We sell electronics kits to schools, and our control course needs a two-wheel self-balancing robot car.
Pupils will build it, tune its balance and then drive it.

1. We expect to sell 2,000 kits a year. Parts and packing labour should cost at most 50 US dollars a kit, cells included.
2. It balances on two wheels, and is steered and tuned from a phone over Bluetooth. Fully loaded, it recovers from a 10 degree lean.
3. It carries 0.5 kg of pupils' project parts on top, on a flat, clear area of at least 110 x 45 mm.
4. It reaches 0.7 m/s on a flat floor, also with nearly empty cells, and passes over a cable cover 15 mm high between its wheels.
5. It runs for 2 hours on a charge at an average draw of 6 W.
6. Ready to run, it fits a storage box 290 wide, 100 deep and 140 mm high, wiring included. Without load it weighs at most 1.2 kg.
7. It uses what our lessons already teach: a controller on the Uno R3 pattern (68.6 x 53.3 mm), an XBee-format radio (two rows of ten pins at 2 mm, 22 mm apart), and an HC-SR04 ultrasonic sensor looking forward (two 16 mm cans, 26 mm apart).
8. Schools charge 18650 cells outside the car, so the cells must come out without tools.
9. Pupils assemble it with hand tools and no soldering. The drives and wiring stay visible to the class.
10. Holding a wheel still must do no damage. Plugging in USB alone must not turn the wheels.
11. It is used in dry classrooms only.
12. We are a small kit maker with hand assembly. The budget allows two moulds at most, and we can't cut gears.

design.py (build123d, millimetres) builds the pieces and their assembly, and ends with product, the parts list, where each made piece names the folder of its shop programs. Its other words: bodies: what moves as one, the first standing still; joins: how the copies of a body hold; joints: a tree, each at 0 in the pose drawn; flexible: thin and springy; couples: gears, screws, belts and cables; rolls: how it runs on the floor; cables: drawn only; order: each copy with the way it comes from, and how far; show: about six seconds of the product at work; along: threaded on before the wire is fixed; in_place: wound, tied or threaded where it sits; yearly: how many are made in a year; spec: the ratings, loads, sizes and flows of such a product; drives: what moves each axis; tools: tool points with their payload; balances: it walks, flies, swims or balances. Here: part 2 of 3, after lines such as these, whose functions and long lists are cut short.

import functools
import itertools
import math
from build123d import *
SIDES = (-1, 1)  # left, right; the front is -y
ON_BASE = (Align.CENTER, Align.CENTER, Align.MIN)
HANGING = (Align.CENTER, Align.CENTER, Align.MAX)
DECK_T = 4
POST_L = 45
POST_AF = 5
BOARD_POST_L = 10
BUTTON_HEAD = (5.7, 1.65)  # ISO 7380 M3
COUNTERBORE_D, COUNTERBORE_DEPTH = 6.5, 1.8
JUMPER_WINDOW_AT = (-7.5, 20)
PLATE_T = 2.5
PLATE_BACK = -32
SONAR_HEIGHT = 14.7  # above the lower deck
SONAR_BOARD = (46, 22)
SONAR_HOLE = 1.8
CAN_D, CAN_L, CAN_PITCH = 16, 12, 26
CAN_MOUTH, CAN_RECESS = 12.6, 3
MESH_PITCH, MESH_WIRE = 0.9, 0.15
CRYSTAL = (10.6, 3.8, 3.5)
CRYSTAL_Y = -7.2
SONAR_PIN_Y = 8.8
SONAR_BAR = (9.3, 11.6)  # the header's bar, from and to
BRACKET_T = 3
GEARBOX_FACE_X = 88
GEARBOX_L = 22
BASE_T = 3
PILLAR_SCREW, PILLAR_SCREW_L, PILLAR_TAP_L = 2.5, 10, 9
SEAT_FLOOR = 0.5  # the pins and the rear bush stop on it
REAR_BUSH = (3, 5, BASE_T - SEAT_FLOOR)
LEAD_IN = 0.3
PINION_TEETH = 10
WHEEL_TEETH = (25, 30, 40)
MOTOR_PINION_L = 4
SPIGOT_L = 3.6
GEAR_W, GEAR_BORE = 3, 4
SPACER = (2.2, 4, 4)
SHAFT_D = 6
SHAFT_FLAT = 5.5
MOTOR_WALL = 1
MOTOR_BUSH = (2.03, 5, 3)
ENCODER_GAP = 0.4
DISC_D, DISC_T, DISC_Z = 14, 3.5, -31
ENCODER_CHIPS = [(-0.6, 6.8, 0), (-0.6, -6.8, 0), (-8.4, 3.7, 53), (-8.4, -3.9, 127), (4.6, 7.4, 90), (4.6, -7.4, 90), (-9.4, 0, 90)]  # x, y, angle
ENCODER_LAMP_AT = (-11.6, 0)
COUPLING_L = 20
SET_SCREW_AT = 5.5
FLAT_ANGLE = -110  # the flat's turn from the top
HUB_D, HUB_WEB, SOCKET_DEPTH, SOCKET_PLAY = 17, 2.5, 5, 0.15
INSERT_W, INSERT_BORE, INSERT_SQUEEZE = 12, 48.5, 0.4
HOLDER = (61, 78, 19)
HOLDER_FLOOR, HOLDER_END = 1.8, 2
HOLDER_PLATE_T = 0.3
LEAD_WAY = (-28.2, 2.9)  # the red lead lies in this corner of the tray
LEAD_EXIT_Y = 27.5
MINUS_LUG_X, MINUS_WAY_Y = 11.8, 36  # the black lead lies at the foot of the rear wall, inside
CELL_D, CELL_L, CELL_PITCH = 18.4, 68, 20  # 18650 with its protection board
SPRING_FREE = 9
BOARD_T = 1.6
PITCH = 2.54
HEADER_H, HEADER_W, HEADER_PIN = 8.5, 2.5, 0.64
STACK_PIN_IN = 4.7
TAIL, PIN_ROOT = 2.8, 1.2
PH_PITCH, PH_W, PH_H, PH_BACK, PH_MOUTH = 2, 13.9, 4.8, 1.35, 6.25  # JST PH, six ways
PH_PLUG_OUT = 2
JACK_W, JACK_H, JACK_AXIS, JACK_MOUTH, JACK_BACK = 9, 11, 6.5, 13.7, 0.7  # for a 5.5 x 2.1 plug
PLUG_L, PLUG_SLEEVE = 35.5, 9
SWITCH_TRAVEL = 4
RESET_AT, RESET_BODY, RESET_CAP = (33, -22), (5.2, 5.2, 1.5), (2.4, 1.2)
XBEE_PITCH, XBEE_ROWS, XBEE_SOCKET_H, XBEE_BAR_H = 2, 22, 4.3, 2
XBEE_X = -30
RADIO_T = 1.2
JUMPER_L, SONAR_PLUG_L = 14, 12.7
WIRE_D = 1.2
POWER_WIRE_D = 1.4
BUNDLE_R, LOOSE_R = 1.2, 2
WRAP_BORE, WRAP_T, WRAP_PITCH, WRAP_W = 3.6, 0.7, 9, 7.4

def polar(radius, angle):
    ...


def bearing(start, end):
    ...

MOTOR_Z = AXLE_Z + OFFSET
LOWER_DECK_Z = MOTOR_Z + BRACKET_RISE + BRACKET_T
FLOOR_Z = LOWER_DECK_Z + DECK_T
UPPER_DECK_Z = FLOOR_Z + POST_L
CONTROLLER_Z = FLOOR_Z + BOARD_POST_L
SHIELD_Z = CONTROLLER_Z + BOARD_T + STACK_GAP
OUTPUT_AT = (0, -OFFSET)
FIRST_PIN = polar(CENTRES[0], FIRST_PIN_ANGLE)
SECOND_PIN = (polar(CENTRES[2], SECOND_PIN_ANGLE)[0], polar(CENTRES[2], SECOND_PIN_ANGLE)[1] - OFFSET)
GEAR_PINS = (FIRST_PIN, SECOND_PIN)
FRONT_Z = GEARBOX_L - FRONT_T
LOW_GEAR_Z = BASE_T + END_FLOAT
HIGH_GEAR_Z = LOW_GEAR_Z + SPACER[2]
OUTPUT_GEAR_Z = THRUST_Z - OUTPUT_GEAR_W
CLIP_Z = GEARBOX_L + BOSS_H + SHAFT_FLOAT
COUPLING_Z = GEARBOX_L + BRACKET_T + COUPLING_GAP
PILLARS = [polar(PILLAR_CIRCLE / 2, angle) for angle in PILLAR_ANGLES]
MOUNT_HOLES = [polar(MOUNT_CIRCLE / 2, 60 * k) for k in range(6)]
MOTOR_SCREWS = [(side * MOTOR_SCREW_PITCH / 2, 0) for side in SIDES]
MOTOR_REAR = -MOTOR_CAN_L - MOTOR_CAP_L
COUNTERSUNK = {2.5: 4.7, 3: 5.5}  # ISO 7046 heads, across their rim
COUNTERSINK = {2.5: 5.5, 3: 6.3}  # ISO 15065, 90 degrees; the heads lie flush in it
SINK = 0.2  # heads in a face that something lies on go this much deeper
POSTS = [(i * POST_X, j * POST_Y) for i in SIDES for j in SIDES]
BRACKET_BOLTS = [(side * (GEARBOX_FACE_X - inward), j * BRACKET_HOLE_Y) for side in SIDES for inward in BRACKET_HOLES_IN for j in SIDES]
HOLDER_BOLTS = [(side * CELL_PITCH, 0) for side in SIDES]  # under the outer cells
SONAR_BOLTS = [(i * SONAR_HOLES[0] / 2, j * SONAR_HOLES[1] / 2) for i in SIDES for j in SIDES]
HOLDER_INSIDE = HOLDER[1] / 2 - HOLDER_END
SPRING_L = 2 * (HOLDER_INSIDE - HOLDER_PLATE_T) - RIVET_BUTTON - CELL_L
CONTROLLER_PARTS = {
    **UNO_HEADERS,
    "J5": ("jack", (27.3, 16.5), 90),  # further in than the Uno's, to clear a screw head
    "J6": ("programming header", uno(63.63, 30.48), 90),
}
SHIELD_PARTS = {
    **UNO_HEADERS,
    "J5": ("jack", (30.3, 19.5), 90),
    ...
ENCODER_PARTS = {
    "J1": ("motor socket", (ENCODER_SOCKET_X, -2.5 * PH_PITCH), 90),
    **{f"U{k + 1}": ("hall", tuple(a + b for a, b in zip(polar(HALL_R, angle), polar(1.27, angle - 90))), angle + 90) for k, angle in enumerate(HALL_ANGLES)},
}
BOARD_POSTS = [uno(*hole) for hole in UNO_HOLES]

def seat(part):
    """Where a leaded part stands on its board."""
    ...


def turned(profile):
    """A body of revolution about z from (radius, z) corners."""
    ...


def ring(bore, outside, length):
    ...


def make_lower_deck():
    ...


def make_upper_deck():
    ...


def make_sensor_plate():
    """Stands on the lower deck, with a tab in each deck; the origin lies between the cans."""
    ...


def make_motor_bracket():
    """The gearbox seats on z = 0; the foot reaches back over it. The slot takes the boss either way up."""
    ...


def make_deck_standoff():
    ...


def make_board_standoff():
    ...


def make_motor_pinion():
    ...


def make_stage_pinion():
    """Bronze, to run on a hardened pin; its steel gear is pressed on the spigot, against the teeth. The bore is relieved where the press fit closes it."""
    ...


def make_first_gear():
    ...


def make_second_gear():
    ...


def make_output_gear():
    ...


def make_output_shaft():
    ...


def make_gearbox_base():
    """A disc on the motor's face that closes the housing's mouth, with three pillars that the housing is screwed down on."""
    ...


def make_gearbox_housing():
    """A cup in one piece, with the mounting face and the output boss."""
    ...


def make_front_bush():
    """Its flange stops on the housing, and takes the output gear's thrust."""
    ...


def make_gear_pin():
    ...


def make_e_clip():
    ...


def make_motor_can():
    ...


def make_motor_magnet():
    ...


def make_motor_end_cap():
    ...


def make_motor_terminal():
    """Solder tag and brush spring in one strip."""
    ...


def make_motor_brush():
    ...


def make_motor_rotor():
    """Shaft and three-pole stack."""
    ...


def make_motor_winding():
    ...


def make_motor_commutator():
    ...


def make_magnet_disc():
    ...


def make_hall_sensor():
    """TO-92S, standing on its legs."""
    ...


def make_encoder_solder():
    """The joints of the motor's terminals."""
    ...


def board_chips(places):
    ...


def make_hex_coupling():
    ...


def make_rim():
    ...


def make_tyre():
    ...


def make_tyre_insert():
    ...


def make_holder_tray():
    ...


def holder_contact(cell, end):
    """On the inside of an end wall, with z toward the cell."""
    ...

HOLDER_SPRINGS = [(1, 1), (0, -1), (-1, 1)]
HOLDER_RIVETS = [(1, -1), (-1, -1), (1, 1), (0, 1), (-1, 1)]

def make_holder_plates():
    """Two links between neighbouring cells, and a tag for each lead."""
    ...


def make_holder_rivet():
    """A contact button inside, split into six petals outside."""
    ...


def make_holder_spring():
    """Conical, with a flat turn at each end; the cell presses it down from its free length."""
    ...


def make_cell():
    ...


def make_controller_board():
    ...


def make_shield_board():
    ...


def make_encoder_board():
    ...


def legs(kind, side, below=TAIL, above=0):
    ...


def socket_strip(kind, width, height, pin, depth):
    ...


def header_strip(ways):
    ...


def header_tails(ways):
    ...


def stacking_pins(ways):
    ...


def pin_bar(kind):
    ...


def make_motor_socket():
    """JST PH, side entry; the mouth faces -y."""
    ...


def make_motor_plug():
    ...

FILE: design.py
def make_jack():
    """The mouth faces -y."""
    with BuildPart() as jack:
        with BuildSketch(Plane.XZ.offset(-JACK_BACK)):
            Rectangle(JACK_W, JACK_AXIS, align=(Align.CENTER, Align.MIN))
            with Locations((0, JACK_AXIS)):
                Circle(JACK_W / 2 - 0.4)
        extrude(amount=JACK_BACK + JACK_MOUTH)
        with Locations((0, -JACK_MOUTH, 0)):
            Box(JACK_W, 3.3, JACK_H, align=(Align.CENTER, Align.MIN, Align.MIN))
        with Locations((4.5, -3, 0)):
            Box(1.4, 2.4, 3, align=ON_BASE)
        with BuildSketch(Plane.XZ.offset(JACK_MOUTH)):
            with Locations((0, JACK_AXIS)):
                Circle(5.48 / 2)
                Circle(2 / 2, mode=Mode.SUBTRACT)
        extrude(amount=-PLUG_SLEEVE, mode=Mode.SUBTRACT)
    return jack.part


def make_power_plug():
    """5.5 x 2.1, centre positive; the grip starts at z = 0."""
    with BuildPart() as plug:
        with Locations((0, 0, -PLUG_SLEEVE - 0.5)):
            add(ring(2.1, 5.5, PLUG_SLEEVE + 0.5))
        with BuildSketch():
            RegularPolygon(5, 8, rotation=22.5)
        extrude(amount=23)
        add(turned([(4.2, 0), (6, 0), (6, 23), (3.2, 23), (5, 19), (5, 0.8)]), mode=Mode.SUBTRACT)
        with Locations((0, 0, 23)):
            Cone(2.5, 2.1, PLUG_L - 23, align=ON_BASE)
        for k in range(5):  # ribs of the strain relief
            with Locations((0, 0, PLUG_L - 2.4 * k)):
                Cylinder(2.7 + 0.1 * k, 1.4, align=HANGING)
        with Locations((0, 0, PLUG_L)):
            Cylinder(1.7, 4, align=HANGING, mode=Mode.SUBTRACT)
    return plug.part


def make_button_frame():
    """Side-entry tact switch; it is pressed from +y."""
    with BuildPart() as frame:
        with Locations((2.25, 2.6, 0)):
            Box(7.4, 0.3, 7.3, align=(Align.CENTER, Align.MAX, Align.MIN))
        with Locations((-1.25, 2.6, 0), (5.76, 2.6, 0)):
            Box(0.4, 5.6, 7.3, align=(Align.CENTER, Align.MAX, Align.MIN))
        with Locations((2.25, 2.6, 4)):
            Box(5.8, 1, 5.8, mode=Mode.SUBTRACT)
        add(legs("button", 0.4, above=0.8))
    return frame.part


def make_button_body():
    with BuildPart() as button:
        with Locations((2.25, 2.3, 0.8)):
            Box(6.6, 3.2, 6.3, align=(Align.CENTER, Align.MAX, Align.MIN))
        with Locations(Location((2.25, 2.3, 4), (-90, 0, 0))):
            Cylinder(1.75, 1.55, align=ON_BASE)
    return button.part


def make_reset_button():
    with BuildPart() as button:
        Box(*RESET_BODY, align=ON_BASE)
        chamfer(button.edges().filter_by(Axis.Z), 0.8)
    return button.part


def make_reset_cap():
    with BuildPart() as cap:
        with Locations((0, 0, RESET_BODY[2])):
            Cylinder(RESET_CAP[0] / 2, RESET_CAP[1], align=ON_BASE)
        fillet(cap.edges().sort_by(Axis.Z)[-1], LEAD_IN)
    return cap.part


def make_power_switch_case():
    """Side-lever slide switch; the lever points to -y."""
    with BuildPart() as case:
        with Locations((4.7, 0)):
            Box(12.7, 6.6, 6.4, align=ON_BASE)
        with Locations((4.7, -3.3, 3.2)):
            Box(3.8 + SWITCH_TRAVEL, 6, 3.1, mode=Mode.SUBTRACT)
        add(legs("power switch", 0.9))
    return case.part


def make_power_switch_lever():
    with BuildPart() as lever:
        with Locations((4.7 - SWITCH_TRAVEL / 2, -0.3, 3.2)):
            Box(3.8, 7, 3, align=(Align.CENTER, Align.MAX, Align.CENTER))
    return lever.part


def make_radio_switch():
    with BuildPart() as switch:
        with Locations((2.5, 1.1)):
            Box(9, 5, 4.4, align=ON_BASE)
        with Locations((1.5, -1.4, 2.6)):
            Box(2, 3, 1.6, align=(Align.CENTER, Align.MAX, Align.CENTER))  # lever
        add(legs("radio switch", 0.5))
    return switch.part


def make_buzzer():
    with BuildPart() as buzzer:
        with Locations((3.8, 0)):
            Cylinder(6, 9.5, align=ON_BASE)
        fillet(buzzer.edges().sort_by(Axis.Z)[-1], 0.5)
        with Locations((3.8, 0, 9.5)):
            Hole(1.1, 2)
        add(legs("buzzer", 0.6))
    return buzzer.part


def make_capacitor():
    with BuildPart() as capacitor:
        with Locations((1.75, 0)):
            add(turned([(0, 0), (3.6, 0), (4, 0.5), (4, 1.6), (3.7, 2.1), (4, 2.6), (4, 13.5), (3.5, 14), (2.9, 14), (2.9, 13.8), (0, 13.8)]))
        add(legs("capacitor", 0.5))
    return capacitor.part


def make_jumper_plug():
    """Two ways, with pins."""
    with BuildPart() as plug:
        with Locations((PITCH / 2, 0)):
            Box(2 * PITCH, HEADER_W, JUMPER_L, align=ON_BASE)
        with Locations((0, 0), (PITCH, 0)):
            Box(HEADER_PIN, HEADER_PIN, STACK_PIN_IN, align=HANGING)
        with Locations((0, 0, JUMPER_L), (PITCH, 0, JUMPER_L)):
            Box(1.8, 1.8, 2, mode=Mode.SUBTRACT)
    return plug.part


def make_sonar_plug():
    """Four ways, with sockets."""
    with BuildPart() as plug:
        Box(4 * PITCH, HEADER_W, SONAR_PLUG_L, align=ON_BASE)
        with GridLocations(PITCH, 0, 4, 1):
            Box(HEADER_PIN - 0.02, HEADER_PIN - 0.02, 6.5, align=ON_BASE, mode=Mode.SUBTRACT)
            with Locations((0, 0, SONAR_PLUG_L)):
                Box(1.8, 1.8, 2, mode=Mode.SUBTRACT)
    return plug.part


# ---------------------------------------------------------------- radio and sonar modules (bought)

RADIO_PINS = [(k * XBEE_PITCH, side * XBEE_ROWS / 2) for k in range(10) for side in SIDES]


def make_radio_board():
    """XBee outline; the origin lies between the first pins, on top of the sockets."""
    with BuildPart() as board:
        with BuildSketch(Plane.XY.offset(XBEE_BAR_H)):
            Polygon((-8, -5.5), (-1.6, -12.3), (22.5, -12.3), (22.5, 12.3), (-1.6, 12.3), (-8, 5.5), align=None)
            with Locations(*RADIO_PINS):
                Rectangle(0.5, 0.5, mode=Mode.SUBTRACT)
        extrude(amount=RADIO_T)
    return board.part


def make_radio_parts():
    """Header bars and the radio chip, under the board."""
    with BuildPart() as parts:
        with BuildSketch():
            with Locations(*[(4.5 * XBEE_PITCH, side * XBEE_ROWS / 2) for side in SIDES]):
                Rectangle(10 * XBEE_PITCH, XBEE_PITCH)
            with Locations(*RADIO_PINS):
                Rectangle(0.5, 0.5, mode=Mode.SUBTRACT)
        extrude(amount=XBEE_BAR_H)
        with Locations((12, 0, XBEE_BAR_H)):
            Box(6, 6, 1, align=HANGING)
    return parts.part


def make_radio_pins():
    with BuildPart() as pins:
        with Locations(*[(x, y, -3) for x, y in RADIO_PINS]):
            Box(0.5, 0.5, 3 + XBEE_BAR_H + RADIO_T, align=ON_BASE)
        with Locations(*[(x, y, XBEE_BAR_H + RADIO_T) for x, y in RADIO_PINS]):
            Cone(0.75, 0.25, 1.2, align=ON_BASE)  # solder
    return pins.part


SONAR_PINS = [((k - 1.5) * PITCH, SONAR_PIN_Y) for k in range(4)]
SONAR_PIN_Z = -BOARD_T - HEADER_W / 2


def make_sonar_board():
    """Its face lies on z = 0, against the back of the plate."""
    with BuildPart() as board:
        with BuildSketch():
            Rectangle(*SONAR_BOARD)
            with Locations(*SONAR_BOLTS):
                Circle(SONAR_HOLE / 2, mode=Mode.SUBTRACT)
            with Locations(*SONAR_PINS):
                Rectangle(HEADER_PIN, HEADER_PIN, mode=Mode.SUBTRACT)
        extrude(amount=-BOARD_T)
    return board.part


def make_sonar_can():
    with BuildPart() as can:
        Cylinder(CAN_D / 2, CAN_L, align=ON_BASE)
        fillet(can.edges().sort_by(Axis.Z)[-1], 0.6)
        with Locations((0, 0, CAN_L)):
            Hole(CAN_MOUTH / 2, CAN_L - 2)
    return can.part


def make_sonar_screen():
    """The dark liner behind the can's mouth, and the gauze across it."""
    inside, wires = CAN_MOUTH / 2 - 0.5, int((CAN_MOUTH - 1) / MESH_PITCH)
    with BuildPart() as screen:
        add(turned([(0, 2), (CAN_MOUTH / 2, 2), (CAN_MOUTH / 2, CAN_L - 0.6), (inside, CAN_L - 0.6), (inside, CAN_L - 2 * CAN_RECESS), (0, CAN_L - 2 * CAN_RECESS)]))
        with BuildSketch(Plane.XY.offset(CAN_L - CAN_RECESS)):
            with GridLocations(MESH_PITCH, 0, wires, 1):
                Rectangle(MESH_WIRE, CAN_MOUTH)
            with GridLocations(0, MESH_PITCH, 1, wires):
                Rectangle(CAN_MOUTH, MESH_WIRE)
            Circle(inside + MESH_WIRE, mode=Mode.INTERSECT)
        extrude(amount=MESH_WIRE)
    return screen.part


def make_sonar_cone():
    floor = CAN_L - 2 * CAN_RECESS
    return turned([(0, floor), (1, floor), (3.6, floor + 2.4), (3.4, floor + 2.6), (0, floor + 0.8)])


def make_sonar_metal():
    """Crystal and header pins."""
    with BuildPart() as metal:
        with BuildSketch():
            with Locations((0, CRYSTAL_Y)):
                SlotOverall(*CRYSTAL[:2])
        extrude(amount=CRYSTAL[2])
        fillet(metal.edges().group_by(Axis.Z)[-1], 0.5)
        with Locations(*SONAR_PINS):
            Cone(0.9, 0.3, 1.4, align=ON_BASE)
            Box(HEADER_PIN, HEADER_PIN, HEADER_PIN / 2 - SONAR_PIN_Z, align=HANGING)
            with Locations((0, 0, SONAR_PIN_Z)):
                Box(HEADER_PIN, SONAR_BAR[1] - SONAR_PIN_Y + 6, HEADER_PIN, align=(Align.CENTER, Align.MIN, Align.CENTER))
    return metal.part


def make_sonar_parts():
    """Header bar and three chips, on the back."""
    with BuildPart() as parts:
        with BuildSketch(Plane.XZ.offset(-SONAR_BAR[1])):
            with Locations((0, SONAR_PIN_Z)):
                Rectangle(4 * PITCH, HEADER_W)
                with GridLocations(PITCH, 0, 4, 1):
                    Rectangle(HEADER_PIN + 0.2, HEADER_PIN + 0.2, mode=Mode.SUBTRACT)
        extrude(amount=SONAR_BAR[1] - SONAR_BAR[0])
        with Locations((0, -1, -BOARD_T)):
            with GridLocations(13, 0, 3, 1):
                Box(3.9, 8.7, 1.5, align=HANGING)
    return parts.part


# ---------------------------------------------------------------- screws and nuts (bought)


def cross_recess(d):
    """Hangs from z = 0."""
    with BuildPart() as recess:
        for plane in (Plane.XZ, Plane.YZ):
            with BuildSketch(plane):
                Polygon((-0.5 * d, 0), (-0.15 * d, -0.5 * d), (0.15 * d, -0.5 * d), (0.5 * d, 0), align=None)
            extrude(amount=0.11 * d, both=True)
    return recess.part


def pan_screw(d, length):
    """ISO 7045."""
    head, height = {1.6: (3.2, 1.3), 3: (5.6, 2.4), 4: (8, 3.1)}[d]
    with BuildPart() as screw:
        Cylinder(head / 2, height, align=ON_BASE)
        fillet(screw.edges().sort_by(Axis.Z)[-1], 0.52 * height)
        Cylinder(d / 2, length, align=HANGING)
        chamfer(screw.edges().sort_by(Axis.Z)[0], 0.12 * d)
        with Locations((0, 0, height)):
            add(cross_recess(d), mode=Mode.SUBTRACT)
    return screw.part


def button_screw(length):
    """ISO 7380 M3."""
    head, height = BUTTON_HEAD
    with BuildPart() as screw:
        with BuildSketch(Plane.XZ):
            with BuildLine():
                Polyline((1.3, height), (0, height), (0, -length), (1.15, -length), (1.5, 0.35 - length), (1.5, 0), (head / 2, 0), (head / 2, 0.3))
                RadiusArc((head / 2, 0.3), (1.3, height), -3.2)
            make_face()
        revolve(axis=Axis.Z)
        with BuildSketch(Plane.XY.offset(height)):
            RegularPolygon(1, 6, major_radius=False)
        extrude(amount=-1.1, mode=Mode.SUBTRACT)
    return screw.part


def countersunk_screw(d, length):
    """ISO 7046; the origin lies on the head's face."""
    head, cone = COUNTERSUNK[d] / 2, COUNTERSINK[d] / 2
    with BuildPart() as screw:
        add(turned([(0, 0), (head, 0), (head, head - cone), (d / 2, d / 2 - cone), (d / 2, 0.12 * d - length), (0.38 * d, -length), (0, -length)]))
        add(cross_recess(0.9 * d), mode=Mode.SUBTRACT)
    return screw.part


def nut(d):
    """ISO 4032."""
    across, height = {1.6: (3.2, 1.3), 3: (5.5, 2.4)}[d]
    bevel = 0.06 * across
    with BuildPart() as body:
        with BuildSketch():
            RegularPolygon(across / 2, 6, major_radius=False)
        extrude(amount=height)
        add(turned([(d / 2, 0), (across / 2, 0), (0.6 * across, bevel), (0.6 * across, height - bevel), (across / 2, height), (d / 2, height)]), mode=Mode.INTERSECT)
    return body.part


def make_set_screw():
    """ISO 4026 M4 x 3."""
    with BuildPart() as screw:
        add(turned([(0, 0), (2, 0), (2, -2.5), (1.5, -3), (0, -3)]))
        with BuildSketch():
            RegularPolygon(1, 6, major_radius=False)
        extrude(amount=-1.5, mode=Mode.SUBTRACT)
    return screw.part


# ---------------------------------------------------------------- places

DRIVE = {side: Location(Plane(origin=(side * (GEARBOX_FACE_X - GEARBOX_L), 0, MOTOR_Z), x_dir=(0, side, 0), z_dir=(side, 0, 0))) for side in SIDES}
OUTPUT = {side: DRIVE[side] * Location(OUTPUT_AT, FLAT_ANGLE) for side in SIDES}
WHEEL = {side: OUTPUT[side] * Pos(0, 0, COUPLING_Z + COUPLING_L) for side in SIDES}
ENCODER = {side: DRIVE[side] * Location((0, 0, MOTOR_REAR - ENCODER_GAP), (180, 0, 0)) for side in SIDES}
CHASSIS = Location()
CONTROLLER = Pos(0, 0, CONTROLLER_Z)
SHIELD = Pos(0, 0, SHIELD_Z)
BATTERY = Location((0, 0, LOWER_DECK_Z), (0, 180, 0))
SONAR = Location((0, PLATE_BACK, FLOOR_Z + SONAR_HEIGHT), (90, 0, 0))
RADIO = SHIELD * Pos(XBEE_X, 0, BOARD_T + XBEE_SOCKET_H)
FLIP = Rot(180, 0, 0)
ON_CONTROLLER = {name: CONTROLLER * seat(part) for name, part in CONTROLLER_PARTS.items()}
ON_SHIELD = {name: SHIELD * seat(part) for name, part in SHIELD_PARTS.items()}
MOTOR_SOCKETS = [*[ENCODER[side] * seat(ENCODER_PARTS["J1"]) for side in SIDES], ON_SHIELD["J6"], ON_SHIELD["J7"]]
POWER_PLUG = ON_SHIELD["J5"] * Location((0, -JACK_MOUTH - 0.5, JACK_AXIS), (90, 0, 0))
JUMPER_PLUGS = [ON_SHIELD["J4"] * Pos(0, 0, HEADER_H), ON_SHIELD["J3"] * Pos(4 * PITCH, 0, HEADER_H)]  # A0 and A1; 5 V and ground
SONAR_PLUG = SONAR * Location((0, SONAR_BAR[1], SONAR_PIN_Z), (-90, 0, 0))


def pinion_at(centre, z, mate):
    """Turned so that a tooth points at its mate."""
    return Location((*centre, z), (0, 0, bearing(centre, mate)))


def gear_at(centre, z, mate, teeth):
    """Turned so that a gap points at its mate."""
    return Location((*centre, z), (0, 0, bearing(centre, mate) + 180 / teeth))


def point(place, x=0, y=0, z=0):
    return (place * Pos(x, y, z)).position


def way(place, x, y, z):
    return point(place, x, y, z) - place.position


# ---------------------------------------------------------------- wiring

# The middle line of each motor lead between its plugs, and the stretch of it that is wrapped
LEAD_ROUTES = {
    -1: [(-43, -28, 41), (-52, -33.5, 49), (-56, -32.5, 60), (-55, -30, 69), (-50, -21, 75), (-38, -16.5, 74), (-20, -16.5, 72.5), (10, -16.5, 72.5), (36, -17, 72), (52, -17, 73), (66, -10, 78), (70, -2, 87), (63, 3, 96)],
    1: [(42, 28, 41), (49, 33, 49), (51, 33, 60), (49, 32.5, 69), (40, 33, 73.5), (20, 33.5, 73), (-5, 33.5, 73), (-22, 33.5, 73), (-32, 30, 73.5), (-36, 20.5, 74), (-32, 11, 74), (-22, 7.5, 73.5),
        (5, 7.5, 73), (40, 8.5, 74), (62, 9, 74), (80, 6, 75), (91, -3, 83), (90, -12, 95), (78, -13.5, 102), (62, -12, 102)],
}
WRAPPED = {-1: ((-46, -18, 75), (50, -17, 73)), 1: ((36, 33, 73.5), (89, -13, 97))}
LEAD_ENDS = {-1: (MOTOR_SOCKETS[0], MOTOR_SOCKETS[2]), 1: (MOTOR_SOCKETS[1], MOTOR_SOCKETS[3])}
LEAD_COLOURS = ("#181818", "#d8281e", "#f2f2f2", "#f0c419", "#6b4030", "#128a80")  # motor, 5 V, A, B, ground, motor
PLUG_FACE = -PH_MOUTH - PH_PLUG_OUT


@functools.cache
def lead_line(side, step):
    """Every step mm along a motor lead: the distance, the point, the way on, and a way across that doesn't twist."""
    start, end = LEAD_ENDS[side]
    middle = (2.5 * PH_PITCH, PLUG_FACE, PH_H / 2)
    spots = [point(start, *middle), *map(Vector, LEAD_ROUTES[side]), point(end, *middle)]
    chords = itertools.accumulate(((b - a).length for a, b in zip(spots, spots[1:])), initial=0)
    line = Edge.make_spline(spots, [way(start, 0, -1, 0), way(end, 0, 1, 0)], parameters=list(chords), scale=False)
    count, across, stations = round(line.length / step), way(start, 1, 0, 0), []
    for k in range(count + 1):
        along = line % (k / count)
        across = (across - along * across.dot(along)).normalized()
        stations.append((line.length * k / count, line @ (k / count), along, across))
    return stations


def wrapped_span(side):
    return [min(lead_line(side, 1), key=lambda station: (station[1] - Vector(end)).length)[0] for end in WRAPPED[side]]


def spiral_wrap(side):
    """A strip wound round the lead, with a gap between its turns."""
    first, last = wrapped_span(side)
    stations = [station for station in lead_line(side, 1) if first + WRAP_W / 2 <= station[0] <= last - WRAP_W / 2]
    rails = []
    for radius, shift in ((WRAP_BORE / 2, -1), (WRAP_BORE / 2 + WRAP_T, -1), (WRAP_BORE / 2 + WRAP_T, 1), (WRAP_BORE / 2, 1)):
        spots = []
        for distance, centre, along, across in stations:
            x, y = polar(radius, 360 * distance / WRAP_PITCH)
            spots.append(centre + along * (shift * WRAP_W / 2) + across * x + along.cross(across) * y)
        rails.append(Edge.make_spline(spots, parameters=list(range(len(spots)))))
    with BuildPart() as wrap:
        skin = [Face.make_surface_from_curves(a, b) for a, b in zip(rails, rails[1:] + rails[:1])]
        ends = [Face(Wire.make_polygon([rail @ end for rail in rails])) for end in (0, 1)]
        strip = Solid(Shell(skin + ends))
        add(strip if strip.volume > 0 else Solid(strip.wrapped.Reversed()))
    return wrap.part


def cable(d, colour, stops):
    return {"d": d, "finish": f"{colour} plastic", "through": [["body", [round(v, 2) for v in Vector(at)], [round(v, 3) for v in Vector(toward).normalized()]] for at, toward in stops]}


def motor_wire(side, k):
    """One of the six wires: side by side at the plugs, five round one between them, and drawn together under the wrap."""
    start, end = LEAD_ENDS[side]
    first, last = wrapped_span(side)
    stations = lead_line(side, 1)
    contact = lambda plug, pin: point(plug, pin * PH_PITCH, PLUG_FACE + 1, PH_H / 2)
    stops = [(contact(start, k), way(start, 0, -1, 0))]
    for distance, centre, along, across in stations[14:-18:8]:
        loose = min(max(first - distance - 6, distance - last - 6, 0) / 15, 1)
        radius, angle = BUNDLE_R + (LOOSE_R - BUNDLE_R) * loose, (180, 108, None, 252, 36, 324)[k]
        x, y = (0, 0) if angle is None else polar(radius, angle)
        stops.append((centre + across * x + along.cross(across) * y, along))
    return cable(WIRE_D, LEAD_COLOURS[k], stops + [(contact(end, 5 - k), way(end, 0, 1, 0))])


def jumper_wire(k, plug, pin, rise_x, colour, sag=0):
    """From pin k of the sonar (ground, echo, trigger, 5 V), under the upper deck, up through its window and down into a plug."""
    start = point(SONAR_PLUG, (k - 1.5) * PITCH, 0, SONAR_PLUG_L - 1)
    end = point(JUMPER_PLUGS[plug], pin * PITCH, 0, JUMPER_L - 1)
    under, rise_y = UPPER_DECK_Z - 1.5, JUMPER_WINDOW_AT[1] - 4.5
    across = Vector(end.X - rise_x, end.Y - rise_y, 0)
    top = Vector(rise_x, rise_y, end.Z + 1) + across / 2 + Vector(0, 0, across.length / 2)
    return cable(WIRE_D, colour, [(start, (0, 0, 1)), ((start.X, start.Y + 5.5, under), (0, 1, 0)),
                                  (((start.X + rise_x) / 2, (start.Y + rise_y) / 2 - 4, under - 1 - sag), (rise_x - start.X, 20, -2)), ((rise_x, rise_y - 12, under - 2 - sag / 2), (0, 1, 0)), ((rise_x, rise_y - 5, under - 2.5), (0, 1, 0)),
                                  ((rise_x, rise_y, UPPER_DECK_Z + 1), (0, 0, 1)), ((rise_x, rise_y, end.Z + 1), (0, 0, 1)), (top, across), (end, (0, 0, -1))])


def plus_lead():
    """From the lug at the right cell's front, along the tray's corner and out of its side"""
    along = lambda y, out=0: point(BATTERY, LEAD_WAY[0] - out, y, LEAD_WAY[1])
    return [(along(HOLDER_PLATE_T - HOLDER_INSIDE), (0, 1, 0)), (along(LEAD_EXIT_Y - 6), (0, 1, 0)), (along(LEAD_EXIT_Y, 6), (1, 0, 0))]


def minus_lead():
    """From the lug behind the left cell, along the foot of the rear wall inside the tray, and out of its side"""
    return [(point(BATTERY, x, MINUS_WAY_Y, LEAD_WAY[1]), (1, 0, 0)) for x in (MINUS_LUG_X, -CELL_PITCH, -HOLDER[0] / 2 - 1)]


def power_wire(side, start, colour):
    """On from the holder, up through the rear slot to the barrel plug."""
    dy, tail = side * POWER_WIRE_D / 2, point(POWER_PLUG, 0, 0, PLUG_L - 3)
    return cable(POWER_WIRE_D, colour, [*start, ((44, 28.2 - dy, 58.5), (1, 0, 0)), ((50, 28.2 - dy, 58.5), (1, 0, 0)), ((56.5, 28.2 - dy, 64), (0.1, 0, 1)), ((57.5, 28.2 - dy, 69), (0.3, -0.1, 1)),
                                        ((69, 26 - dy, 77), (1, -0.1, 0.5)), ((82, 23 - dy, 89), (0.5, -0.2, 1)), ((85, 20.5 - dy, 97.5), (0, -0.1, 1)), (tail + (2.5, -dy, 0), (-1, 0, 0)), (tail + (0, -dy, 0), (-1, 0, 0))])


if __name__ == "__main__":
    bracket, deck_post, board_post = make_motor_bracket(), make_deck_standoff(), make_board_standoff()
    base, housing, gear_pin = make_gearbox_base(), make_gearbox_housing(), make_gear_pin()
    motor_pinion, stage_pinion, first_gear, second_gear, output_gear = make_motor_pinion(), make_stage_pinion(), make_first_gear(), make_second_gear(), make_output_gear()
    shaft, front_bush, rear_bush, spacer, clip = make_output_shaft(), make_front_bush(), ring(*REAR_BUSH), ring(*SPACER), make_e_clip()
    can, magnet, end_cap, terminal, brush, motor_bush = make_motor_can(), make_motor_magnet(), make_motor_end_cap(), make_motor_terminal(), make_motor_brush(), ring(*MOTOR_BUSH)
    rotor, winding, commutator = make_motor_rotor(), make_motor_winding(), make_motor_commutator()
    encoder, hall, disc = make_encoder_board(), make_hall_sensor(), make_magnet_disc()
    solder, chips, lamp = make_encoder_solder(), board_chips(ENCODER_CHIPS), board_chips([(*ENCODER_LAMP_AT, 90)])
    coupling, rim, tyre, insert = make_hex_coupling(), make_rim(), make_tyre(), make_tyre_insert()
    rivet, spring, cell = make_holder_rivet(), make_holder_spring(), make_cell()
    strips = {ways: header_strip(ways) for ways in (6, 8, 10)}
    tails_8, stack_8, pin_bar_4, pins_4 = header_tails(8), stacking_pins(8), pin_bar("header 4"), legs("header 4", HEADER_PIN, above=HEADER_H)
    radio_socket, radio_tails = socket_strip("radio socket", 2.4, XBEE_SOCKET_H, 0.5, 3), legs("radio socket", 0.5, above=PIN_ROOT)
    socket, socket_pins, plug, jumper_plug = make_motor_socket(), legs("motor socket", 0.5), make_motor_plug(), make_jumper_plug()
    jack, jack_pins = make_jack(), legs("jack", 1)
    sonar_can, sonar_screen, sonar_cone = make_sonar_can(), make_sonar_screen(), make_sonar_cone()
    m3x6, m3x8, m3x12, m4x8, m16x6 = pan_screw(3, 6), pan_screw(3, 8), pan_screw(3, 12), pan_screw(4, 8), pan_screw(1.6, 6)
    button_m3x6, sunk_m3x6, sunk_m3x10, sunk_m25 = button_screw(6), countersunk_screw(3, 6), countersunk_screw(3, 10), countersunk_screw(PILLAR_SCREW, PILLAR_SCREW_L)
    m3_nut, m16_nut, set_screw = nut(3), nut(1.6), make_set_screw()
    drives, outputs, wheels, encoders = DRIVE.values(), OUTPUT.values(), WHEEL.values(), ENCODER.values()
    cans = [SONAR * Pos(side * CAN_PITCH / 2, 0) for side in SIDES]

    assembly = Compound(children=[
        Pos(0, 0, LOWER_DECK_Z) * make_lower_deck(),  # Lower deck-1
        Pos(0, 0, UPPER_DECK_Z) * make_upper_deck(),  # Upper deck-1
        SONAR * make_sensor_plate(),  # Sensor plate-1
        *[Pos(x, y, FLOOR_Z) * deck_post for x, y in POSTS],  # Deck standoff
        *[Pos(x, y, FLOOR_Z) * board_post for x, y in BOARD_POSTS],  # Board standoff
        *[Pos(x, y, LOWER_DECK_Z) * FLIP * m3x8 for x, y in POSTS],  # Deck screw
        *[Pos(x, y, LOWER_DECK_Z + COUNTERBORE_DEPTH) * FLIP * button_m3x6 for x, y in BOARD_POSTS],  # Standoff screw
        *[Pos(x, y, UPPER_DECK_Z + DECK_T) * m3x8 for x, y in POSTS],  # Deck screw
        *[drive * Pos(0, 0, GEARBOX_L) * bracket for drive in drives],  # Motor bracket
        *[Pos(x, y, FLOOR_Z) * m3x12 for x, y in BRACKET_BOLTS],  # Bracket screw
        *[Pos(x, y, LOWER_DECK_Z - BRACKET_T) * FLIP * m3_nut for x, y in BRACKET_BOLTS],  # Nut
        *[drive * Pos(x, y, GEARBOX_L + BRACKET_T) * sunk_m3x6 for drive in drives for x, y in MOUNT_HOLES],  # Motor screw

        *[drive * base for drive in drives],  # Gearbox base
        *[drive * housing for drive in drives],  # Gearbox housing
        *[drive * Pos(x, y, GEARBOX_L - SINK) * sunk_m25 for drive in drives for x, y in PILLARS],  # Gearbox screw
        *[drive * Pos(x, y, BASE_T - SINK) * sunk_m3x6 for drive in drives for x, y in MOTOR_SCREWS],  # Gearbox base screw
        *[drive * Pos(x, y, SEAT_FLOOR) * gear_pin for drive in drives for x, y in GEAR_PINS],  # Gear pin
        *[drive * pinion_at((0, 0), LOW_GEAR_Z + MOTOR_PINION_L, FIRST_PIN) * FLIP * motor_pinion for drive in drives],  # Motor pinion
        *[drive * pinion_at(*stage) * stage_pinion for drive in drives for stage in ((FIRST_PIN, LOW_GEAR_Z, SECOND_PIN), (SECOND_PIN, HIGH_GEAR_Z, OUTPUT_AT))],  # Stage pinion
        *[drive * gear_at(FIRST_PIN, LOW_GEAR_Z + SPIGOT_L - GEAR_W, (0, 0), WHEEL_TEETH[0]) * first_gear for drive in drives],  # First gear

        *[drive * gear_at(SECOND_PIN, HIGH_GEAR_Z + SPIGOT_L - GEAR_W, FIRST_PIN, WHEEL_TEETH[1]) * second_gear for drive in drives],  # Second gear
        *[drive * gear_at(OUTPUT_AT, OUTPUT_GEAR_Z, SECOND_PIN, WHEEL_TEETH[2]) * output_gear for drive in drives],  # Output gear
        *[drive * Pos(*pin, z) * spacer for drive in drives for pin, z in zip(GEAR_PINS, (FRONT_Z - SPACER[2], BASE_T))],  # Gear spacer
        *[output * shaft for output in outputs],  # Output shaft
        *[output * Pos(0, 0, FRONT_Z) * front_bush for output in outputs],  # Front bush
        *[output * Pos(0, 0, SEAT_FLOOR) * rear_bush for output in outputs],  # Rear bush
        *[output * Pos(0, 0, CLIP_Z) * clip for output in outputs],  # E-clip

        *[drive * can for drive in drives],  # Motor can
        *[drive * Rot(0, 0, angle) * magnet for drive in drives for angle in (-65, 115)],  # Motor magnet
        *[drive * end_cap for drive in drives],  # Motor end cap
        *[drive * Rot(0, 0, angle) * terminal for drive in drives for angle in (0, 180)],  # Motor terminal
        *[drive * Rot(0, 0, angle) * brush for drive in drives for angle in (0, 180)],  # Motor brush
        *[drive * Pos(0, 0, z) * motor_bush for drive in drives for z in (-MOTOR_WALL, MOTOR_REAR + 1 - MOTOR_BUSH[2])],  # Motor bush
        *[drive * rotor for drive in drives],  # Motor rotor
        *[drive * winding for drive in drives],  # Motor winding
        *[drive * commutator for drive in drives],  # Motor commutator
        *[place * encoder for place in encoders],  # Encoder board
        *[place * seat(ENCODER_PARTS[name]) * hall for place in encoders for name in ("U1", "U2")],  # Hall sensor
        *[place * solder for place in encoders],  # Encoder solder
        *[place * chips for place in encoders],  # Encoder chips
        *[place * lamp for place in encoders],  # Encoder lamp
        *[place * socket for place in MOTOR_SOCKETS[:2]],  # Encoder socket
        *[place * socket_pins for place in MOTOR_SOCKETS[:2]],  # Encoder socket pins
        *[drive * Pos(0, 0, DISC_Z) * disc for drive in drives],  # Encoder magnet disc

        *[output * Pos(0, 0, COUPLING_Z) * coupling for output in outputs],  # Hex coupling
        *[output * Location((0, SHAFT_FLAT - SHAFT_D / 2 + 3, COUPLING_Z + SET_SCREW_AT), (-90, 0, 0)) * set_screw for output in outputs],  # Set screw
        *[wheel * rim for wheel in wheels],  # Rim
        *[wheel * tyre for wheel in wheels],  # Tyre
        *[wheel * Pos(0, 0, -INSERT_W / 2) * insert for wheel in wheels],  # Tyre insert
        *[wheel * Pos(0, 0, HUB_WEB) * m4x8 for wheel in wheels],  # Wheel screw

        BATTERY * make_holder_tray(),  # Battery holder-1
        BATTERY * make_holder_plates(),  # Holder plates-1
        *[BATTERY * holder_contact(*place) * rivet for place in HOLDER_RIVETS],  # Holder rivet
        *[BATTERY * holder_contact(*place) * spring for place in HOLDER_SPRINGS],  # Holder spring
        *[BATTERY * holder_contact(*place) * Pos(0, 0, HOLDER_PLATE_T + SPRING_L) * cell for place in HOLDER_SPRINGS],  # Cell
        *[BATTERY * Pos(x, y, HOLDER_FLOOR - SINK) * sunk_m3x10 for x, y in HOLDER_BOLTS],  # Holder screw
        *[Pos(x, y, FLOOR_Z) * m3_nut for x, y in HOLDER_BOLTS],  # Nut

        CONTROLLER * make_controller_board(),  # Controller board-1
        *[CONTROLLER * Pos(x, y, BOARD_T) * m3x6 for x, y in BOARD_POSTS],  # Board screw
        ON_CONTROLLER["J1"] * strips[10],  # Header 10-1
        *[ON_CONTROLLER[name] * strips[8] for name in ("J2", "J3")],  # Header 8
        ON_CONTROLLER["J4"] * strips[6],  # Header 6-1
        ON_CONTROLLER["J1"] * header_tails(10),  # Header 10 tails-1
        *[ON_CONTROLLER[name] * tails_8 for name in ("J2", "J3")],  # Header 8 tails
        ON_CONTROLLER["J4"] * header_tails(6),  # Header 6 tails-1
        ON_CONTROLLER["J5"] * jack,  # Controller jack-1
        ON_CONTROLLER["J5"] * jack_pins,  # Controller jack pins-1
        ON_CONTROLLER["J6"] * pin_bar("programming header"),  # Programming header-1
        ON_CONTROLLER["J6"] * legs("programming header", HEADER_PIN, above=HEADER_H),  # Programming header pins-1
        CONTROLLER * Pos(*RESET_AT, BOARD_T) * make_reset_button(),  # Reset button-1
        CONTROLLER * Pos(*RESET_AT, BOARD_T) * make_reset_cap(),  # Reset button cap-1

        SHIELD * make_shield_board(),  # Shield board-1
        ON_SHIELD["J1"] * strips[10],  # Stacking header 10-1
        *[ON_SHIELD[name] * strips[8] for name in ("J2", "J3")],  # Stacking header 8
        ON_SHIELD["J4"] * strips[6],  # Stacking header 6-1
        ON_SHIELD["J1"] * stacking_pins(10),  # Stacking pins 10-1
        *[ON_SHIELD[name] * stack_8 for name in ("J2", "J3")],  # Stacking pins 8
        ON_SHIELD["J4"] * stacking_pins(6),  # Stacking pins 6-1
        ON_SHIELD["J5"] * jack,  # Power jack-1
        ON_SHIELD["J5"] * jack_pins,  # Power jack pins-1
        *[place * socket for place in MOTOR_SOCKETS[2:]],  # Motor socket
        *[place * socket_pins for place in MOTOR_SOCKETS[2:]],  # Motor socket pins
        *[ON_SHIELD[name] * radio_socket for name in ("J8", "J9")],  # Radio socket
        *[ON_SHIELD[name] * radio_tails for name in ("J8", "J9")],  # Radio socket tails
        *[ON_SHIELD[name] * pin_bar_4 for name in ("J10", "J11")],  # Port header
        *[ON_SHIELD[name] * pins_4 for name in ("J10", "J11")],  # Port header pins
        ON_SHIELD["SW1"] * make_power_switch_case(),  # Power switch-1
        ON_SHIELD["SW1"] * make_power_switch_lever(),  # Power switch lever-1
        ON_SHIELD["SW2"] * make_button_frame(),  # Start button frame-1
        ON_SHIELD["SW2"] * make_button_body(),  # Start button-1
        ON_SHIELD["SW3"] * make_radio_switch(),  # Radio switch-1
        ON_SHIELD["BZ1"] * make_buzzer(),  # Buzzer-1
        ON_SHIELD["C1"] * make_capacitor(),  # Bulk capacitor-1
        RADIO * make_radio_board(),  # Radio module-1
        RADIO * make_radio_parts(),  # Radio parts-1
        RADIO * make_radio_pins(),  # Radio pins-1

        SONAR * make_sonar_board(),  # Sonar module-1
        *[place * sonar_can for place in cans],  # Sonar can
        *[place * sonar_screen for place in cans],  # Sonar screen
        *[place * sonar_cone for place in cans],  # Sonar cone
        SONAR * make_sonar_metal(),  # Sonar crystal and pins-1
        SONAR * make_sonar_parts(),  # Sonar chips-1
        *[SONAR * Pos(x, y, PLATE_T) * m16x6 for x, y in SONAR_BOLTS],  # Sonar screw
        *[SONAR * Pos(x, y, -BOARD_T) * FLIP * m16_nut for x, y in SONAR_BOLTS],  # Sonar nut

        *[place * plug for place in MOTOR_SOCKETS],  # Motor plug
        POWER_PLUG * make_power_plug(),  # Power plug-1
        *[place * jumper_plug for place in JUMPER_PLUGS],  # Jumper plug
        SONAR_PLUG * make_sonar_plug(),  # Sonar plug-1
        CHASSIS * spiral_wrap(-1),  # Left spiral wrap-1
        CHASSIS * spiral_wrap(1),  # Right spiral wrap-1
    ])


# ---------------------------------------------------------------- product


def copies(name, *numbers):
    return [f"{name}-{number}" for number in numbers]


def span(name, first, count):
    return copies(name, *range(first, first + count))


def made(name, material, finish, **more):
    return {name: {"folder": name.lower().replace(" ", "_"), "material": material, "finish": finish, **more}}


def unit(bought, parts):
    """The parts of one bought unit: name, material, finish, grams."""
    return {name: {"bought": bought, "material": material, "finish": finish, "grams": grams, **(more[0] if more else {})} for name, material, finish, grams, *more in parts}


def thread(male, d, pitch, start, end):
    return {"male": male, "d": d, "pitch": pitch, "from": list(start), "to": list(end)}


def sunk_screw(name, d, pitch, length, grams):
    threads = [thread(True, d, pitch, (0, 0, (d - COUNTERSINK[d]) / 2), (0, 0, -length))]
    return unit(f"ISO 7046 countersunk screw M{d}x{length}, cross recess, with locking patch", [(name, "steel", "nickel", grams, {"threads": threads})])


def brass_standoff(name, length, depth, grams):
    threads = [thread(False, 3, 0.5, (0, 0, 0), (0, 0, depth)), thread(False, 3, 0.5, (0, 0, length), (0, 0, length - depth))]
    return unit(f"hexagon standoff M3 x {length}, female-female, {POST_AF} across flats, brass", [(name, "brass", "brass", grams, {"threads": threads})])


def gearmotor(n):
    """All copies of gearmotor n, 1 on the left and 2 on the right."""
    counts = {name: GEARMOTOR_COUNTS.get(name, 1) for name, *_ in GEARMOTOR_PARTS}
    return [copy for name, count in counts.items() for copy in span(name, count * (n - 1) + 1, count)]


def drive_steps(n):
    """Gearmotor n onto its bracket, and its wheel onto the shaft."""
    side = SIDES[n - 1]
    put = lambda names, toward=(side, 0, 0), travel=30: {"put": names, "from": list(toward), "travel": travel}
    return [
        {"put": gearmotor(n), "path": [[-side * 22, 0, 0], [0, 0, -60]]}, put(span("Motor screw", 6 * n - 5, 6)),
        put([f"Hex coupling-{n}"]), put([f"Set screw-{n}"], way(OUTPUT[side], 0, 1, 0), 15),
        {"group": f"tyre {n}", "steps": [{"put": [f"Tyre-{n}"]}, put([f"Tyre insert-{n}"])]},
        {"group": f"wheel {n}", "steps": [{"put": [f"Rim-{n}"]}, put([f"@tyre {n}"])]},
        put([f"@wheel {n}"]), put([f"Wheel screw-{n}"]),
    ]


def from_above(*names, travel=30):
    return {"put": list(names), "from": [0, 0, 1], "travel": travel}


def from_below(*names, travel=30):
    return {"put": list(names), "from": [0, 0, -1], "travel": travel}


GEARMOTOR = "gearmotor GM37-520, brushed DC, 30:1 spur gearbox, 12 V, 320 rpm, 0.18 N m, 0.74 N m at stall, 2.8 A, with Hall encoder"
GEARMOTOR_PARTS = [
    ("Gearbox housing", "zinc", "zinc", 36, {"threads": [thread(False, 3, 0.5, (x, y, GEARBOX_L), (x, y, FRONT_Z)) for x, y in MOUNT_HOLES]}),
    ("Gearbox base", "zinc", "zinc", 23), ("Gearbox screw", "steel", "nickel", 0.4), ("Gearbox base screw", "steel", "nickel", 0.4), ("Gear pin", "hardened steel", "steel", 0.5), ("Gear spacer", "brass", "brass", 0.3),
    ("Motor pinion", "brass", "brass", 0.6), ("Stage pinion", "phosphor bronze", "bronze", 1.4), ("First gear", "steel", "steel", 2.3), ("Second gear", "steel", "steel", 3.5), ("Output gear", "steel", "steel", 11),
    ("Output shaft", "hardened steel", "steel", 7.4), ("Front bush", "sintered bronze", "bronze", 1.3), ("Rear bush", "sintered bronze", "bronze", 0.2), ("E-clip", "spring steel", "blackened steel", 0.3),
    ("Motor can", "steel", "zinc steel", 24), ("Motor magnet", "ferrite", "dark grey plastic", 6.5), ("Motor end cap", "PA6", "black plastic", 3), ("Motor terminal", "phosphor bronze", "tin", 0.1),
    ("Motor brush", "carbon", "dark grey plastic", 0.1), ("Motor bush", "sintered bronze", "bronze", 0.4), ("Motor rotor", "electrical steel", "steel", 12), ("Motor winding", "copper", "copper", 8), ("Motor commutator", "copper", "copper", 0.5),
    ("Encoder board", "FR4", "black plastic", 1.8), ("Hall sensor", "epoxy, copper", "black plastic", 0.1), ("Encoder solder", "tin", "tin", 0.3), ("Encoder chips", "ceramic", "#8a7a60 plastic", 0.02), ("Encoder lamp", "epoxy", "#30d060 plastic", 0.002),
    ("Encoder socket", "PA66", "white plastic", 0.3), ("Encoder socket pins", "brass", "tin", 0.04), ("Encoder magnet disc", "PA6 filled with ferrite", "#2a2a2c plastic", 2),
]
GEARMOTOR_COUNTS = {"Gearbox screw": 3, **dict.fromkeys(("Gearbox base screw", "Gear pin", "Gear spacer", "Stage pinion", "Motor magnet", "Motor terminal", "Motor brush", "Motor bush", "Hall sensor"), 2)}
HANDS = {1: "left", 2: "right"}
HEADERS = [(10, 1), (8, 1), (8, 2), (6, 1)]
# Each leaded part: the copy that is soldered, and the rest of its unit
CONTROLLER_UNITS = [*[(f"Header {ways} tails-{n}", f"Header {ways}-{n}") for ways, n in HEADERS], ("Controller jack pins-1", "Controller jack-1"), ("Programming header pins-1", "Programming header-1"), ("Reset button-1", "Reset button cap-1")]
SHIELD_UNITS = [
    *[(f"Stacking pins {ways}-{n}", f"Stacking header {ways}-{n}") for ways, n in HEADERS], ("Power jack pins-1", "Power jack-1"),
    *[(f"Motor socket pins-{n}", f"Motor socket-{n}") for n in (1, 2)], *[(f"Radio socket tails-{n}", f"Radio socket-{n}") for n in (1, 2)], *[(f"Port header pins-{n}", f"Port header-{n}") for n in (1, 2)],
    ("Power switch-1", "Power switch lever-1"), ("Start button frame-1", "Start button-1"), ("Radio switch-1",), ("Buzzer-1",), ("Bulk capacitor-1",),
]
RUN, CATCH, STEER = 220, 15, 180
YELLOW, BLACK, WHITE = "#e6c619 plastic", "black plastic", "white plastic"

product = {
    "name": "Two-wheel self-balancing robot car",
    "yearly": 2000,
    "balances": True,
    "pieces": {
        **made("Lower deck", "acrylic", "clear"),
        **made("Upper deck", "acrylic", "clear"),
        **made("Sensor plate", "acrylic", "#26242e plastic"),  # smoked, and half clear
        **made("Motor bracket", "steel DC01", "black paint"),
        **made("Hex coupling", "brass C360", "brass"),
        **made("Rim", "ABS", "#0f52e0 metallic paint"),  # metallised under a blue lacquer
        **made("Tyre", "rubber NR", "black rubber"),
        **made("Tyre insert", "foam", "dark grey foam"),
        **made("Controller board", "FR4", "#b3201c plastic"),
        **made("Shield board", "FR4", BLACK),
        **unit(GEARMOTOR, GEARMOTOR_PARTS),
        **brass_standoff("Deck standoff", POST_L, 8, 7.3),
        **brass_standoff("Board standoff", BOARD_POST_L, BOARD_POST_L / 2, 1.3),
        # The screws of the brackets, couplings and wheels are bought with a dry locking patch; liquid thread lock would craze acrylic and ABS. Their threads are plain
        "Standoff screw": {"bought": "ISO7380 M3x6", "finish": "nickel"},
        "Deck screw": {"bought": "ISO7045 M3x8", "finish": "nickel"},
        "Board screw": {"bought": "ISO7045 M3x6", "finish": "nickel"},
        "Bracket screw": {"bought": "ISO7045 M3x12", "finish": "nickel"},
        "Wheel screw": {"bought": "ISO7045 M4x8", "finish": "blackened steel"},
        "Sonar screw": {"bought": "ISO7045 M1.6x6", "finish": "nickel"},
        "Set screw": {"bought": "ISO4026 M4x3", "finish": "blackened steel"},
        "Nut": {"bought": "ISO4032 M3", "finish": "nickel"},
        "Sonar nut": {"bought": "ISO4032 M1.6", "finish": "nickel"},
        **sunk_screw("Motor screw", 3, 0.5, 6, 0.4),
        **sunk_screw("Holder screw", 3, 0.5, 10, 0.6),
        **unit(f"battery holder 3 x 18650, 78 x 61 x 19, leads, 11.1 V, springs {SPRING_FREE} free", [
            ("Battery holder", "PP", "#1e1e20 plastic", 20), ("Holder plates", "steel, nickel plated", "nickel", 1.4), ("Holder rivet", "brass, nickel plated", "nickel", 0.3),
            ("Holder spring", "spring steel, nickel plated", "nickel", 0.3, {"flexible": True})]),
        **unit("lithium-ion cell 18650, 3.7 V, 2.2 Ah, with protection circuit", [("Cell", "lithium-ion cell", "#3d8fe0 plastic", 45)]),
        **{name: entry for ways in (6, 8, 10) for name, entry in {
            **unit(f"yellow shield socket, {ways} ways at 2.54 mm", [(f"Header {ways}", "PBT", YELLOW, 0.04 * ways), (f"Header {ways} tails", "phosphor bronze", "tin", 0.01 * ways)]),
            **unit(f"stacking header, female 1x{ways}, 2.54 mm pitch, 13 mm pins", [(f"Stacking header {ways}", "PBT", YELLOW, 0.04 * ways), (f"Stacking pins {ways}", "phosphor bronze", "tin", 0.04 * ways)])}.items()},
        **unit("yellow pin strip, 2 x 3 ways at 2.54 mm", [("Programming header", "PBT", YELLOW, 0.15), ("Programming header pins", "brass", "tin", 0.2)]),
        **unit("yellow pin strip, 4 ways at 2.54 mm", [("Port header", "PBT", YELLOW, 0.1), ("Port header pins", "brass", "tin", 0.15)]),
        **unit("header for the radio module, female 1x10, 2 mm pitch", [("Radio socket", "PBT", BLACK, 0.3), ("Radio socket tails", "phosphor bronze", "tin", 0.06)]),
        **unit("barrel jack 5.5 x 2.1 for boards, yellow, 3 A", [("Controller jack", "PBT", YELLOW, 1.2), ("Controller jack pins", "brass", "tin", 0.07)]),
        **unit("barrel jack 5.5 x 2.1 for boards, black, 5 A", [("Power jack", "PBT", BLACK, 1.2), ("Power jack pins", "brass", "tin", 0.07)]),
        **unit("JST PH socket S6B-PH-K, 6 ways, 2 mm pitch, side entry", [("Motor socket", "PA66", WHITE, 0.3), ("Motor socket pins", "brass", "tin", 0.04)]),
        **unit("slide switch SPDT, 12.7 x 6.6, side lever, 4 mm travel, 3 A", [("Power switch", "steel, PA66", "nickel", 1.2), ("Power switch lever", "acetal", BLACK, 0.1)]),
        **unit("tact switch 6 x 6, side entry", [("Start button frame", "steel", "tin", 0.3), ("Start button", "PA66", BLACK, 0.2)]),
        **unit("tact switch 5.2 x 5.2, surface mount, red cap", [("Reset button", "steel, PA66", "tin", 0.15), ("Reset button cap", "PA66", "#d8281e plastic", 0.01)]),
        **unit("slide switch DPDT, 9 x 5, side lever, 0.3 A", [("Radio switch", "PA66, brass", BLACK, 0.5)]),
        **unit("magnetic buzzer 12 x 9.5, 5 V, 30 mA", [("Buzzer", "PPO, steel", BLACK, 1.8)]),
        **unit("electrolytic capacitor 470 uF 25 V, 8 x 14", [("Bulk capacitor", "aluminium", "#1b2530 plastic", 1.1)]),
        **unit("Bluetooth radio module, XBee format, 3.3 V", [("Radio module", "FR4", "#c8282e plastic", 1.8), ("Radio parts", "PBT, epoxy", BLACK, 0.4), ("Radio pins", "brass", "tin", 0.4)]),
        **unit("ultrasonic sensor module HC-SR04, 5 V, 15 mA", [
            ("Sonar module", "FR4", "#14407a plastic", 3), ("Sonar can", "aluminium", "aluminium", 1.6), ("Sonar screen", "PBT", "#33383c plastic", 0.5), ("Sonar cone", "aluminium", "aluminium", 0.1),
            ("Sonar crystal and pins", "steel, brass", "tin", 0.7), ("Sonar chips", "epoxy", BLACK, 0.5)]),
        **unit("JST PH plug PHR-6, 6 ways, crimped", [("Motor plug", "PA66", WHITE, 0.4)]),
        **unit("barrel plug 5.5 x 2.1 with strain relief, 5 A", [("Power plug", "PVC, brass", BLACK, 4)]),
        **unit("jumper plug 1x2, 2.54 mm pitch, male, crimped", [("Jumper plug", "PBT, brass", BLACK, 0.3)]),
        **unit("jumper plug 1x4, 2.54 mm pitch, female, crimped", [("Sonar plug", "PBT, brass", BLACK, 0.5)]),
        **unit("spiral cable wrap 4 mm, PE, 100 long", [("Left spiral wrap", "PE", BLACK, 0.5, {"flexible": True})]),
        **unit("spiral cable wrap 4 mm, PE, 240 long", [("Right spiral wrap", "PE", BLACK, 1.3, {"flexible": True})]),
    },
    "bodies": {
        "body": [],
        **{name: members for n, hand in HANDS.items() for name, members in {
            f"{hand} wheel": [f"{piece}-{n}" for piece in ("Output shaft", "Output gear", "E-clip", "Hex coupling", "Set screw", "Rim", "Tyre", "Tyre insert", "Wheel screw")],
            f"{hand} second gear": [f"Stage pinion-{2 * n}", f"Second gear-{n}"],
            f"{hand} first gear": [f"Stage pinion-{2 * n - 1}", f"First gear-{n}"],
            f"{hand} rotor": [f"{piece}-{n}" for piece in ("Motor rotor", "Motor winding", "Motor commutator", "Motor pinion", "Encoder magnet disc")]}.items()},
        "switch lever": ["Power switch lever-1"],
    },
    "joins": [
        *[join for n in HANDS for join in (
            [f"Tyre-{n}", f"Rim-{n}", "snap"], [f"Tyre insert-{n}", f"Tyre-{n}", "press"])],  # the beads are stretched over the lips and squeezed in their grooves; the foam is only stuffed in
        *[[part[0], "Controller board-1", "solder"] for part in CONTROLLER_UNITS],
        *[[part[0], "Shield board-1", "solder"] for part in SHIELD_UNITS],
        *[[cell, "Battery holder-1", "snap"] for cell in span("Cell", 1, 3)],
        # Inside bought parts: the contacts are barbed in their strips, and the spring without a rivet is one wire with its link
        *[[f"Stacking pins {ways}-{n}", f"Stacking header {ways}-{n}", "press"] for ways, n in HEADERS],
        *[[f"Port header pins-{n}", f"Port header-{n}", "press"] for n in (1, 2)],
        ["Holder spring-2", "Holder plates-1", "solder"],
        # The rest are plugs, which their contact springs hold and a hand pulls out
        *[[f"Stacking pins {ways}-{n}", f"Header {ways}-{n}", "press"] for ways, n in HEADERS],
        *[["Radio pins-1", socket, "press"] for socket in span("Radio socket", 1, 2)],
        *[[plug, socket, "press"] for plug, socket in zip(span("Motor plug", 1, 4), span("Encoder socket", 1, 2) + span("Motor socket", 1, 2))],
        ["Power plug-1", "Power jack-1", "press"], ["Sonar plug-1", "Sonar crystal and pins-1", "press"],
        ["Jumper plug-1", "Stacking header 6-1", "press"], ["Jumper plug-2", "Stacking header 8-2", "press"],
    ],
    "joints": [
        *[{"name": f"{hand} {name}", "type": "hinge", "on": "body", "moves": f"{hand} {name}", "at": list(point(DRIVE[SIDES[n - 1]], *centre, z)), "axis": [1, 0, 0]}
          for n, hand in HANDS.items() for name, centre, z in (("wheel", OUTPUT_AT, GEARBOX_L), ("second gear", SECOND_PIN, HIGH_GEAR_Z + SPIGOT_L), ("first gear", FIRST_PIN, LOW_GEAR_Z + SPIGOT_L), ("rotor", (0, 0), 0))],
        {"name": "power switch", "type": "slide", "on": "body", "moves": "switch lever", "at": list(point(ON_SHIELD["SW1"], 4.7, -2, 3.2)), "axis": [-1, 0, 0], "range": [0, SWITCH_TRAVEL]},
    ],
    "couples": [couple for n, hand in HANDS.items() for couple in (
        {"follows": f"{hand} second gear", "drive": f"{hand} wheel", "ratio": -WHEEL_TEETH[2] / PINION_TEETH, "between": [f"Stage pinion-{2 * n}", f"Output gear-{n}"]},
        {"follows": f"{hand} first gear", "drive": f"{hand} second gear", "ratio": -WHEEL_TEETH[1] / PINION_TEETH, "between": [f"Stage pinion-{2 * n - 1}", f"Second gear-{n}"]},
        {"follows": f"{hand} rotor", "drive": f"{hand} first gear", "ratio": -WHEEL_TEETH[0] / PINION_TEETH, "between": [f"Motor pinion-{n}", f"First gear-{n}"]})],
    # The gearmotor's figures at its 12 V. The bridges pass the 2.8 A of the peak
    "drives": [{"joint": f"{hand} wheel", "by": [f"Motor can-{n}", f"Motor rotor-{n}"], "rated": 0.18, "peak": 0.74, "speed": 1920, "brake": False} for n, hand in HANDS.items()],
    "rolls": {"along": [0, -1, 0], "wheels": [[f"{hand} wheel", f"Tyre-{n}"] for n, hand in HANDS.items()]},
    "tools": [{"on": "Upper deck-1", "at": [0, 0, UPPER_DECK_Z + DECK_T], "payload_kg": 0.5}],
    # Rails
    #   11.1 V (12.6 full), 1.9 A at rated torque, 4.8 A with both wheels blocked: three cells, 22 AWG power lead, shield J5 (5 A), resettable fuse of 2.5 A, and two 12 A MOSFETs back to back.
    #     These block a reversed supply and cut the drives; the power switch SW1 works their gates, and carries 0.1 mA.
    #     The rail feeds the two bridges, the shield's regulator and, through a diode, the controller's VIN pin; neither the controller's jack nor its USB can feed the motors or the cells.
    #   5 V, 0.1 A, the shield's 78M05: both encoders, buzzer, the 3.3 V regulator.
    #   5 V, 0.1 A, the controller's AMS1117: ATmega328P, USB bridge, sonar.
    #   3.3 V, 0.05 A, the shield's AMS1117: MPU-6050 on I2C, radio on the serial port, the bridges' reference.
    # Each motor has an AT8236 bridge (4 A lasting, 6 A peak) that chops at 3 A, also in a reversal, and a resettable fuse (holds 1.1 A, trips at 1.95 A)
    #   that opens within seconds on a blocked wheel, so that the winding, the 24 AWG lead and the 2 A PH contacts never carry more for long.
    # Left motor: bridge U1 from D5 and D6, fuse F2, J6, left lead wires 1 and 6; its encoder on wires 2 to 5, to D7 and D3.
    # Right motor: bridge U5 from D9 and D10, fuse F3, J7, right lead wires 1 and 6; its encoder on wires 2 to 5, to D4 and D2.
    # Sonar: four jumpers to 5 V, A0 (trigger), A1 (echo) and ground. There is no brake, fan or stop button.
    # Spare ports: J10 (RX, TX) and J11 (SCL, SDA) have their signals on pins 1 and 2, the shield's 5 V on pin 3 and ground on pin 4
    "cables": [
        *[motor_wire(side, k) for side in SIDES for k in range(6)],
        jumper_wire(0, 1, 1, -6.8, "#9a9aa0", sag=1.8), jumper_wire(1, 0, 1, -10, "#f2f2f2"), jumper_wire(2, 0, 0, -8.4, "#181818"), jumper_wire(3, 1, 0, -5.2, "#7a2a86"),
        power_wire(1, plus_lead(), "#d8281e"), power_wire(-1, minus_lead(), "#181818"),
    ],
